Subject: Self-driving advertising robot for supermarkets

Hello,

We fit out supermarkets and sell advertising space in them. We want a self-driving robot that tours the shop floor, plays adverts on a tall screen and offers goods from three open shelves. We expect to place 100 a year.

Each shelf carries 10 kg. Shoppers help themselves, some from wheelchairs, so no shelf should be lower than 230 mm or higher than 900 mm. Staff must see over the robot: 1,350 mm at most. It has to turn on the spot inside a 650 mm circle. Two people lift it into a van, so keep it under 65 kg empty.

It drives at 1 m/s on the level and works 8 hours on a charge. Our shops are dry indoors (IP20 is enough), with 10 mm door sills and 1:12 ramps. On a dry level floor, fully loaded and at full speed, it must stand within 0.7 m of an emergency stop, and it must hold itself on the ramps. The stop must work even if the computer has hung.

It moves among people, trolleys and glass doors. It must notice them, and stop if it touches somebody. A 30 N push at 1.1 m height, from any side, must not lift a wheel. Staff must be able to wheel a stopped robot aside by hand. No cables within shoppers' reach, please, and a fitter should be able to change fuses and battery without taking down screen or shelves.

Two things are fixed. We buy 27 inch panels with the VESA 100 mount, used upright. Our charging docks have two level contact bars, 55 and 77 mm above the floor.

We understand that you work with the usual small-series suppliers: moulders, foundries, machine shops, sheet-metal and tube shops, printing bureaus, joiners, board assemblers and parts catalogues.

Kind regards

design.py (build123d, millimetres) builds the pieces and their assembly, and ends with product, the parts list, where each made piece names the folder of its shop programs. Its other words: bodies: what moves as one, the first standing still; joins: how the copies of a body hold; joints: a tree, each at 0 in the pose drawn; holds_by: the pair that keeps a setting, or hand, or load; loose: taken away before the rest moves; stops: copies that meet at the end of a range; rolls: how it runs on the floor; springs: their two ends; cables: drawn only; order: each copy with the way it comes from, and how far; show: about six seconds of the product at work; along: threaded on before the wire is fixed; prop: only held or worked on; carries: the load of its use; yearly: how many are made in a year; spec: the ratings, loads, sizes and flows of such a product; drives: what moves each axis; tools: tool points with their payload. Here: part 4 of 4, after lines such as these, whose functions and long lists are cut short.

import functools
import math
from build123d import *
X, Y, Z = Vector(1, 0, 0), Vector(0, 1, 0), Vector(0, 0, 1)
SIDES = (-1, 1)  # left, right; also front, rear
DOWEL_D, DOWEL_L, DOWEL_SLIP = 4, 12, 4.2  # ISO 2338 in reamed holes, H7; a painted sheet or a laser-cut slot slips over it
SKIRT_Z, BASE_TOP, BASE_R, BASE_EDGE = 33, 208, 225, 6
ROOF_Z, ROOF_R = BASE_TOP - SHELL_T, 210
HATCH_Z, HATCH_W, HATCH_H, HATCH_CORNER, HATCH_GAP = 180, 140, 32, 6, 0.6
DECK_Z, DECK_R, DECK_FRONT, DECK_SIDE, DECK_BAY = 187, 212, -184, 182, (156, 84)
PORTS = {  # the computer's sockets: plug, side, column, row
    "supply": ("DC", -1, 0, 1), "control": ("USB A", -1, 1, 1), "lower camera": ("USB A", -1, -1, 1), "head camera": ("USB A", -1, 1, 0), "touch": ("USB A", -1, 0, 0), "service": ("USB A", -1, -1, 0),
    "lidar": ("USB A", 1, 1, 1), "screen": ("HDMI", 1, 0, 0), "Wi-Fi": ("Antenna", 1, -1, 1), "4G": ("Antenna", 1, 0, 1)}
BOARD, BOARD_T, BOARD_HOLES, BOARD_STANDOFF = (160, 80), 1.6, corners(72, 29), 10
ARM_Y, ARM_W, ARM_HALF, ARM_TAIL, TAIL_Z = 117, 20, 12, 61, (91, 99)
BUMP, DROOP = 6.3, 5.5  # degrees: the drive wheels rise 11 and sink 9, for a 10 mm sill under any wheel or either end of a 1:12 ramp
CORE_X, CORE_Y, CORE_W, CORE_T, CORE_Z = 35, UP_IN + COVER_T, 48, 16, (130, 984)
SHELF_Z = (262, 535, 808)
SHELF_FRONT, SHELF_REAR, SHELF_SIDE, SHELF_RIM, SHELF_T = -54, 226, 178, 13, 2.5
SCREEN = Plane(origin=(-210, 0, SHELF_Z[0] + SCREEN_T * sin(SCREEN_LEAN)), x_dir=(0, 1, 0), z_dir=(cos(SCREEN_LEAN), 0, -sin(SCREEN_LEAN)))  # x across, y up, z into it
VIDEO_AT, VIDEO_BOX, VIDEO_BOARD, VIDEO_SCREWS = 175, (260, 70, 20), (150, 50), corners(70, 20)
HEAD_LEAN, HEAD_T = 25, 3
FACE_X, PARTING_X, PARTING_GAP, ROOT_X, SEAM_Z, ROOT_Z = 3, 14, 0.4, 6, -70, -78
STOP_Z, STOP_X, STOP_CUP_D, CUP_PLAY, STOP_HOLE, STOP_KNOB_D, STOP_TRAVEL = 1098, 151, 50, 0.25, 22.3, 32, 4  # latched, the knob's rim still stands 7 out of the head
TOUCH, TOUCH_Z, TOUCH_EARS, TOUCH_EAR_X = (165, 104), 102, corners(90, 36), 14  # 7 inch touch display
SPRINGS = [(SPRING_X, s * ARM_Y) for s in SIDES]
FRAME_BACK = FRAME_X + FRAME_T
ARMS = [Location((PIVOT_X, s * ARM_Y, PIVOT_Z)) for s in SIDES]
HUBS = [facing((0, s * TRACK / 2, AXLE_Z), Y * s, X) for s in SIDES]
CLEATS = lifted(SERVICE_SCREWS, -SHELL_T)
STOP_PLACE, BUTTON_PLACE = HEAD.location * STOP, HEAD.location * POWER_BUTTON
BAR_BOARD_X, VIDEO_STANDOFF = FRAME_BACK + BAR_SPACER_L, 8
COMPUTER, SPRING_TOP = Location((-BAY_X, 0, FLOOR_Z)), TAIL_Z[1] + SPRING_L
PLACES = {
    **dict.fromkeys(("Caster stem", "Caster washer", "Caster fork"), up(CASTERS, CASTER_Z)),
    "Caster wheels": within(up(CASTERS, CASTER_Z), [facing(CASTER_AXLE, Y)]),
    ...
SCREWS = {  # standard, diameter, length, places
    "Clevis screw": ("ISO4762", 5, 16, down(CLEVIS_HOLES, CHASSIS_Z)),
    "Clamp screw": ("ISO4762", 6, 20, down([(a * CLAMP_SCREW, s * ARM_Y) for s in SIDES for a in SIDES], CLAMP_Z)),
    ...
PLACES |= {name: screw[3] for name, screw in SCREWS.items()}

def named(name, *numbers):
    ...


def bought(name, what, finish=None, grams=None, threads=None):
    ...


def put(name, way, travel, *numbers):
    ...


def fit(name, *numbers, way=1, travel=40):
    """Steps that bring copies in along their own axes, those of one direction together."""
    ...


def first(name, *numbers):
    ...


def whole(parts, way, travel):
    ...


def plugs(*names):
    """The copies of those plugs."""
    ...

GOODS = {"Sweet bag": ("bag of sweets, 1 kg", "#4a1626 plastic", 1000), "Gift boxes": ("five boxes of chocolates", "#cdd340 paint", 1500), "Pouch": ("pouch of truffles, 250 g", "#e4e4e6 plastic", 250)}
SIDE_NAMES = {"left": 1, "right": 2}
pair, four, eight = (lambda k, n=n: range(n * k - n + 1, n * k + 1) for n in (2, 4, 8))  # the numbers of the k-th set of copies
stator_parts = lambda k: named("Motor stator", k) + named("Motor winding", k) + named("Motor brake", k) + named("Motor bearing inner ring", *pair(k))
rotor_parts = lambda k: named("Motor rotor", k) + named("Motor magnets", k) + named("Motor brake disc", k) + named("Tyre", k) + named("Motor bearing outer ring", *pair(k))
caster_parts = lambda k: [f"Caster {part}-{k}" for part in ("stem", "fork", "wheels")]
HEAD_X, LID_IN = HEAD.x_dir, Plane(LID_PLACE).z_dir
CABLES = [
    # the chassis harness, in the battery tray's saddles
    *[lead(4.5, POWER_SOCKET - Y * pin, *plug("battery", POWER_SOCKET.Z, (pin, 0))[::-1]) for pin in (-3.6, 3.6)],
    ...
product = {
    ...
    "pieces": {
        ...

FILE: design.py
        **{f"{name} nut": {"bought": f"CLINCH M{d}"} for name, d in (("Shelf", 5), ("Screen", 5), ("Strap", 5), ("Case", 4), ("Jaw", 4))},
        **{f"{name} dowel": {"bought": f"ISO2338 {DOWEL_D}x{DOWEL_L}"} for name in ("Chassis", "Deck", "Core")},
        **bought("Strip nut", "ISO4032 M3"),
        **bought("Speaker nut", "ISO4032 M3"),
        **bought("Board standoff", f"STANDOFF M3x{BOARD_STANDOFF}"),
        **bought("Roof standoff", f"STANDOFF M4x{ROOF_Z - DECK_Z}"),
        **bought("Video standoff", f"STANDOFF M3x{VIDEO_STANDOFF}"),
        **bought("Cover standoff", f"STANDOFF M3x{VIDEO_BOX[2]}"),
        **bought("Face standoff", f"STANDOFF M4x{FRAME_BACK - FACE_X - HEAD_T}"),
        **bought("Touch standoff", f"STANDOFF M3x{FRAME_BACK - TOUCH_EAR_X}"),
        **{name: {"bought": f"{standard} M{d}x{length}", "finish": "blackened steel"} for name, (standard, d, length, _) in SCREWS.items()},
        **bought("Strip screw", "{} M{}x{}".format(*SCREWS["Strip screw"]), "nickel"),
    },
    "bodies": {
        "frame": ["Chassis plate-1"],
        "axle": [copy for name in ("Cross beam", "Beam screw", "Swing arm", "Pivot bush", "Spring guide", "Shaft clamp", "Clamp screw") for copy in named(name)] + stator_parts(1) + stator_parts(2),
        **{f"{side} wheel": rotor_parts(k) for side, k in SIDE_NAMES.items()},
        **{f"caster {k}": named("Caster fork", k) for k in range(1, 5)},
        **{f"caster wheels {k}": named("Caster wheels", k) for k in range(1, 5)},
        "stop knob": ["Stop knob-1"],
        "hatch": ["Hatch-1", *named("Magnet", 3, 4)],
    },
    "joins": [
        *[[bush, f"Swing arm-{k}", "press"] for k in (1, 2) for bush in named("Pivot bush", *pair(k)) + named("Spring guide", k)],
        *[[buffer, "Chassis plate-1", "glue"] for buffer in named("Buffer")],
        *[[sleeve, washer, "glue"] for sleeve, washer in zip(named("Bump sleeve"), named("Spring washer"))],
        *[[copy, "Computer-1", "press"] for copy in plugs(*PORTS)],
        *[[copy, device, "press"] for copy, device in zip(named("USB C plug"), ("Lidar-1", *named("Depth camera"), "Touch display-1"))],
        *[[edge, "Chassis plate-1", "clamp"] for edge in named("Front safety edge") + named("Rear safety edge")],
        ["Battery pad-1", "Battery strap-1", "glue"],
        *[[standoff, f"Board rack-{1 + k // 4}", "press"] for k, standoff in enumerate(named("Board standoff"))],
        *[[copy, sheet, "press"] for sheet, pressed in (
            ("Chassis plate-1", named("Chassis dowel")),
            ("Deck-1", named("Roof standoff") + named("Deck dowel")),
            *[(f"Upright core-{k}", named("Core dowel", *eight(k))) for k in (1, 2)],
            ("Battery strap-1", named("Strap nut")),
            *[(bracket, named("Shelf nut", *pair(k))) for k, bracket in enumerate(named("Shelf bracket"), 1)],
            ("Screen back-1", named("Screen nut") + named("Case nut") + named("Video standoff") + named("Cover standoff")),
            ("Head frame-1", named("Jaw nut") + named("Face standoff") + named("Touch standoff")),
            ("Service cover-1", named("Sonar sleeve")),
        ) for copy in pressed],
        *[[insert, boss, "press"] for insert, boss in zip(named("Insert"), ["Switch bay-1"] * 2 + ["Stop cup-1"] * 2 + named("Cover cleat"))],
        *[[grommet, "Screen back-1", "snap"] for grommet in named("Grommet")],
        ["Oval grommet-1", "Right inner cover-1", "snap"],
        *[[magnet, saddle, "glue"] for magnet, saddle in zip(named("Cover magnet"), named("Cover saddle"))],
        *[[magnet, striker, "magnet"] for magnet, striker in zip(named("Cover magnet"), named("Cover striker"))],
        *[[f"Sonar-{k}", f"Sonar sleeve-{k}", "press"] for k in (1, 2)],
        *[[copy, "Switch bay-1", "snap"] for copy in ("Main switch-1", "USB socket-1")],
        *[[copy, on, "glue"] for on, bonded in (
            ("Switch bay-1", named("Magnet", 1, 2)),
            ("Hatch-1", named("Magnet", 3, 4)),
            ("Base shell-1", named("Antenna") + named("Cover cleat") + named("Bay spacer") + named("Deck clip", 5, 6)),
            ("Battery tray-1", named("Harness clip")),
            ("Deck-1", named("Deck clip", 1, 2, 3, 4)),
            ("Upright core-1", ["Light strip-1", "Light diffuser-1", *named("Cable clip")[:2]]),
            ("Upright core-2", ["Light strip-2", "Light diffuser-2", *named("Cable clip")[2:]]),
            ("Left outer cover-1", named("Cover saddle")[:3]),
            ("Right outer cover-1", named("Cover saddle")[3:]),
            ("Glass tape-1", ["Screen bezel-1", "Cover glass-1"]),
            ("Glass tape-2", ["Cover glass-1", "Glass ledge-1"]),
            ("Head shell-1", ["Light bar lens-1", "Stop cup-1", *named("Lid ledge")]),
        ) for copy in bonded],
        *[[copy, shelf, "rests"] for name, shelf in zip(GOODS, named("Shelf")) for copy in named(name)],
    ],
    "joints": [
        {"name": "suspension", "type": "hinge", "on": "frame", "moves": "axle", "at": ARMS[0].position, "axis": Y, "range": [-BUMP, DROOP]},
        *[{"name": f"{side} drive", "type": "hinge", "on": "axle", "moves": f"{side} wheel", "at": hub.position, "axis": -Y} for side, hub in zip(SIDE_NAMES, HUBS)],
        *[{"name": f"swivel {k}", "type": "hinge", "on": "frame", "moves": f"caster {k}", "at": place.position, "axis": Z} for k, place in enumerate(PLACES["Caster fork"], 1)],
        *[{"name": f"caster axle {k}", "type": "hinge", "on": f"caster {k}", "moves": f"caster wheels {k}", "at": place.position, "axis": -Y} for k, place in enumerate(PLACES["Caster wheels"], 1)],
        {"name": "stop button", "type": "slide", "on": "frame", "moves": "stop knob", "at": STOP_PLACE.position, "axis": -X, "range": [0, STOP_TRAVEL], "holds_by": ["Stop switch-1", "Stop knob-1"]},
        {"name": "hatch", "type": "slide", "on": "frame", "moves": "hatch", "at": (BASE_R, 0, HATCH_Z), "axis": X, "range": [0, 80], "loose": True, "holds_by": ["Magnet-1", "Magnet-3"]},
    ],
    "stops": [
        *[{"joint": "suspension", "at": end, "between": [f"{name}-{k}" for name in meeting]} for k in (1, 2) for end, meeting in ((-BUMP, ("Spring guide", "Bump sleeve")), (DROOP, ("Swing arm", "Buffer")))],
        {"joint": "stop button", "at": STOP_TRAVEL, "between": ["Stop knob-1", "Stop switch-1"]},
    ],
    "springs": [{"copy": spring, "from": ["frame", (x, y, SPRING_TOP)], "to": ["axle", (x, y, TAIL_Z[1])]} for spring, (x, y) in zip(named("Wheel spring"), SPRINGS)],
    "drives": [{"joint": f"{side} drive", "by": [f"Motor stator-{k}", f"Motor rotor-{k}"], "rated": 5.5, "peak": 12, "speed": 696, "brake": True} for side, k in SIDE_NAMES.items()],
    "rolls": {"along": -X, "wheels": [[f"{side} drive", f"Tyre-{k}"] for side, k in SIDE_NAMES.items()] + [[f"caster axle {k}", f"Caster wheels-{k}"] for k in range(1, 5)]},
    "tools": [{"on": shelf, "at": ((SHELF_FRONT + SHELF_REAR) / 2, 0, z + SHELF_T), "payload_kg": 10} for shelf, z in zip(named("Shelf"), SHELF_Z)],
    "carries": [{"on": [shelf], "newtons": 100} for shelf in named("Shelf")],
    "cables": CABLES,
    "order": [
        first("Chassis plate"),
        *fit("Chassis dowel", way=-1),
        *fit("Pivot clevis"),
        *fit("Clevis screw"),
        put("Caster washer", -Z, 20),
        *[whole(caster_parts(k), -Z, 30) for k in range(1, 5)],
        *fit("Spring bolt", travel=100),
        put("Buffer", Z, 100),
        put("Front safety edge", -X, 90),
        *[put("Rear safety edge", Plane(place).x_dir, 20, k) for k, place in enumerate(PLACES["Rear safety edge"], 1)],
        *[step for s, (side, k) in zip(SIDES, SIDE_NAMES.items()) for step in (
            {"group": f"{side} wheel unit", "steps": [
                first("Swing arm", k),
                *fit("Pivot bush", *pair(k)),
                *fit("Spring guide", k),
                whole(stator_parts(k) + rotor_parts(k), Y * s, 40),
                put("Shaft clamp", -Z, 20, k),
                *fit("Clamp screw", *pair(k)),
            ]},
            put(f"@{side} wheel unit", Z, 120),
            *fit("Pivot pin", k, travel=60),
            put("Pin clip", Z, 20, k),
        )],
        put("Cross beam", -Z, 50),
        *fit("Beam screw"),
        put("Wheel spring", Z, 80),
        *[step for k in (1, 2) for step in ({"group": f"spring cap {k}", "steps": [first("Spring washer", k), *fit("Bump sleeve", k)]}, put(f"@spring cap {k}", Z, 60))],
        *fit("Spring nut", travel=20),
        {"group": "tray", "steps": [first("Battery tray"), *fit("Harness clip", travel=10)]},
        put("@tray", Z, 110),
        put("Battery", Z, 110),
        {"group": "strap", "steps": [first("Battery strap"), *fit("Strap nut"), put("Battery pad", -Z, 120)]},
        put("@strap", Z, 120),
        *fit("Strap screw"),
        put("Motor driver", Z, 120),
        put("Computer", Z, 120),
        *fit("Unit screw"),
        *[step for k, board in ((1, "Power board"), (2, "Control board")) for step in (
            {"group": f"rack {k}", "steps": [first("Board rack", k), *fit("Board standoff", *four(k), way=-1), put(board, Z, 20), *fit("Board screw", *four(k))]},
            put(f"@rack {k}", Z, 120),
        )],
        *fit("Rack screw"),
        *[whole(plugs(*[name for name in PORTS if PORTS[name][1] == s]), Y * s, 45) for s in SIDES],
        put("Fan", Z, 120),
        *fit("Fan screw"),
        *fit("Deck post", travel=120),
        *fit("Post screw", 1, 2, 3, 4),
        {"group": "deck", "steps": [
            first("Deck"),
            *fit("Roof standoff", way=-1),
            *fit("Deck dowel", way=-1),
            *fit("Deck clip", 1, 2, 3, 4, travel=20),
            put("Lidar", Z, 20),
            *fit("Lidar screw"),
            {"group": "camera", "steps": [first("Camera bracket"), *fit("Depth camera", 1), *fit("Sensor screw", 1, 2)]},
            put("@camera", -Z, 20),
            *fit("Camera bracket screw"),
            *fit("USB C plug", 1, 2, travel=15),
        ]},
        put("@deck", Z, 80),
        *fit("Post screw", 5, 6, 7, 8),
        *[step for s, k in zip(SIDES, (1, 2)) for step in (
            {"group": f"upright {k}", "steps": [first("Upright core", k), *fit("Light strip", k), *fit("Light diffuser", k)]},
            put(f"@upright {k}", Y * s, 40),
        )],
        *fit("Core screw"),
        *[{"group": f"cleat {k}", "steps": [first("Cover cleat", k), *fit("Insert", k + 4)]} for k in range(1, 5)],
        {"group": "shell", "steps": [
            first("Base shell"),
            *[put(f"@cleat {k}", -Plane(cleat).z_dir, 20) for k, cleat in enumerate(CLEATS, 1)],
            put("Bay spacer", -Z, 20),
            put("Antenna", -Z, 20),
            *fit("Deck clip", 5, 6, travel=20),
            *fit("Lug sleeve"),
            *fit("Charging strip"),
            *fit("Strip screw"),
            *fit("Ring lug"),
            *fit("Strip nut"),
        ]},
        put("@shell", Z, CORE_Z[1]),
        *fit("Roof washer"),
        *fit("Roof screw"),
        {"group": "switches", "steps": [first("Switch bay"), *fit("Insert", 1, 2), *fit("Magnet", 1, 2), *[put(name, X, 50) for name in ("Main switch", "Wheel release switch", "USB socket")], put("Button nut", -X, 30, 2)]},

        put("@switches", X, 60),
        *fit("Bay screw"),
        {"group": "front", "steps": [first("Service cover"), *fit("Sonar sleeve"), *fit("Sonar")]},
        put("@front", -X, 60),
        *fit("Service screw"),
        {"group": "hatch", "steps": [first("Hatch"), *fit("Magnet", 3, 4, way=-1, travel=10)]},
        put("@hatch", X, 30),
        *fit("Core dowel"),
        *fit("Cover striker"),
        *fit("Cable clip", travel=20),
        {"put": named("Left inner cover"), "path": [Y * 50, Z * 5, X * 280]},
        {"group": "right inner cover", "steps": [first("Right inner cover"), put("Oval grommet", -Y, 20)]},
        {"put": ["@right inner cover"], "path": [Y * -50, Z * 5, X * 280]},
        # the shelves go in from the bottom up, each bracket onto its dowels and screwed at once
        *[step for level in (1, 2, 3) for step in (
            *[step for s, k in zip(SIDES, pair(level)) for step in (
                {"group": f"bracket {k}", "steps": [first("Shelf bracket", k), *fit("Shelf nut", *pair(k))]},
                put(f"@bracket {k}", -Y * s, 40),
                *fit("Bracket screw", *pair(k)),
            )],
            *[put("Screen foot", -X, 320)] * (level == 1),
            put("Shelf", X, 320, level),
            *(fit("Foot screw") if level == 1 else fit("Shelf screw", *four(level - 1))),
        )],
        {"group": "head frame", "steps": [
            first("Head frame"),
            *fit("Jaw nut", travel=10),
            *fit("Face standoff", way=-1),
            *fit("Touch standoff", way=-1),
            *fit("Depth camera", 2),
            *fit("Sensor screw", 3, 4, travel=20),
            *fit("USB C plug", 3, travel=15),
            *fit("Bar spacer"),
            put("Light bar board", HEAD_X, 20),
            *fit("Spacer screw"),
        ]},
        put("@head frame", Z, 80),
        *fit("Frame screw"),
        *[step for s, side, saddles in zip(SIDES, ("Left", "Right"), ((1, 2, 3), (4, 5, 6))) for step in (
            {"group": f"{side} cover", "steps": [first(f"{side} outer cover"), put("Cover saddle", -Y * s, 30, *saddles), *fit("Cover magnet", *saddles, way=-1)]},
            put(f"@{side} cover", Y * s, 30),
        )],
        {"group": "stop", "steps": [first("Stop cup"), *fit("Insert", 3, 4), whole(["Stop switch-1", "Stop knob-1"], X, 60), put("Stop nut", -X, 32)]},
        {"group": "head", "steps": [
            first("Head shell"),
            put("@stop", -X, 160),
            put("Light bar lens", HEAD_X, 20),
            *fit("Lid ledge", travel=15),
            put("Power button", -LID_IN, 40),
            put("Button nut", LID_IN, 22, 1),
        ]},
        put("@head", HEAD_X, 160),
        *fit("Jaw screw", travel=20),
        *fit("Head screw", 1, 2, travel=20),
        {"group": "touch", "steps": [first("Touch display"), *fit("USB C plug", 4, travel=15)]},
        put("@touch", -HEAD_X, 50),
        *fit("Touch screw"),
        put("Face cap", -HEAD_X, 30),
        *fit("Head screw", 3, 4, 5, 6),
        {"group": "lid", "steps": [first("Head lid"), *fit("Speaker"), *fit("Speaker screw"), *fit("Speaker nut")]},
        put("@lid", -LID_IN, 40),
        *fit("Lid screw"),
        *[step for s, side, k in zip(SIDES, ("Left", "Right"), pair(4)) for step in (put(f"{side} screen ear", -Y * s, 40), *fit("Bracket screw", *pair(k)))],
        {"group": "bezel", "steps": [first("Screen bezel"), *[put(name, SCREEN.z_dir, 40, k) for name, k in (("Glass tape", 1), ("Cover glass", 1), ("Glass tape", 2), ("Glass ledge", 1))]]},
        {"group": "screen", "steps": [
            first("Screen back"),
            *fit("Screen nut"),
            *fit("Case nut", travel=10),
            *fit("Grommet"),
            *fit("Video standoff", way=-1),
            *fit("Cover standoff", way=-1),
            put("Screen inlet", SCREEN.z_dir, 20),
            *fit("Inlet screw"),
            put("Display panel", -SCREEN.z_dir, 40),
            *fit("Panel screw"),
            put("Video board", SCREEN.z_dir, 30),
            *fit("Video screw", 1, 2, 3, 4),
            put("Video cover", SCREEN.z_dir, 30),
            *fit("Video screw", 5, 6),
            put("@bezel", -SCREEN.z_dir, 40),
            *fit("Case screw"),
        ]},
        put("@screen", -SCREEN.z_dir, 80),
        *fit("Screen screw", travel=20),
        *[{"put": named(name), "path": [Z * 14, X * 300]} for name in GOODS],
    ],
    "show": [
        {"light": True, "seconds": 0.5},
        {"move": {"roll": 900}, "seconds": 2},
        {"move": {f"swivel {k}": 180 for k in range(1, 5)}, "seconds": 0.7},
        {"move": {"roll": 0}, "seconds": 2},
        {"move": {"stop button": STOP_TRAVEL}, "seconds": 0.4},
    ],
    "spec": {
        "size": [None, None, 1200],
        "grams": 55000,
        "volts": 25.6,
        "watts": 85,
        "run_hours": 8,
        "ip": 20,
        "mates": [["Screen back-1", "VESA 100"]],
    },
}
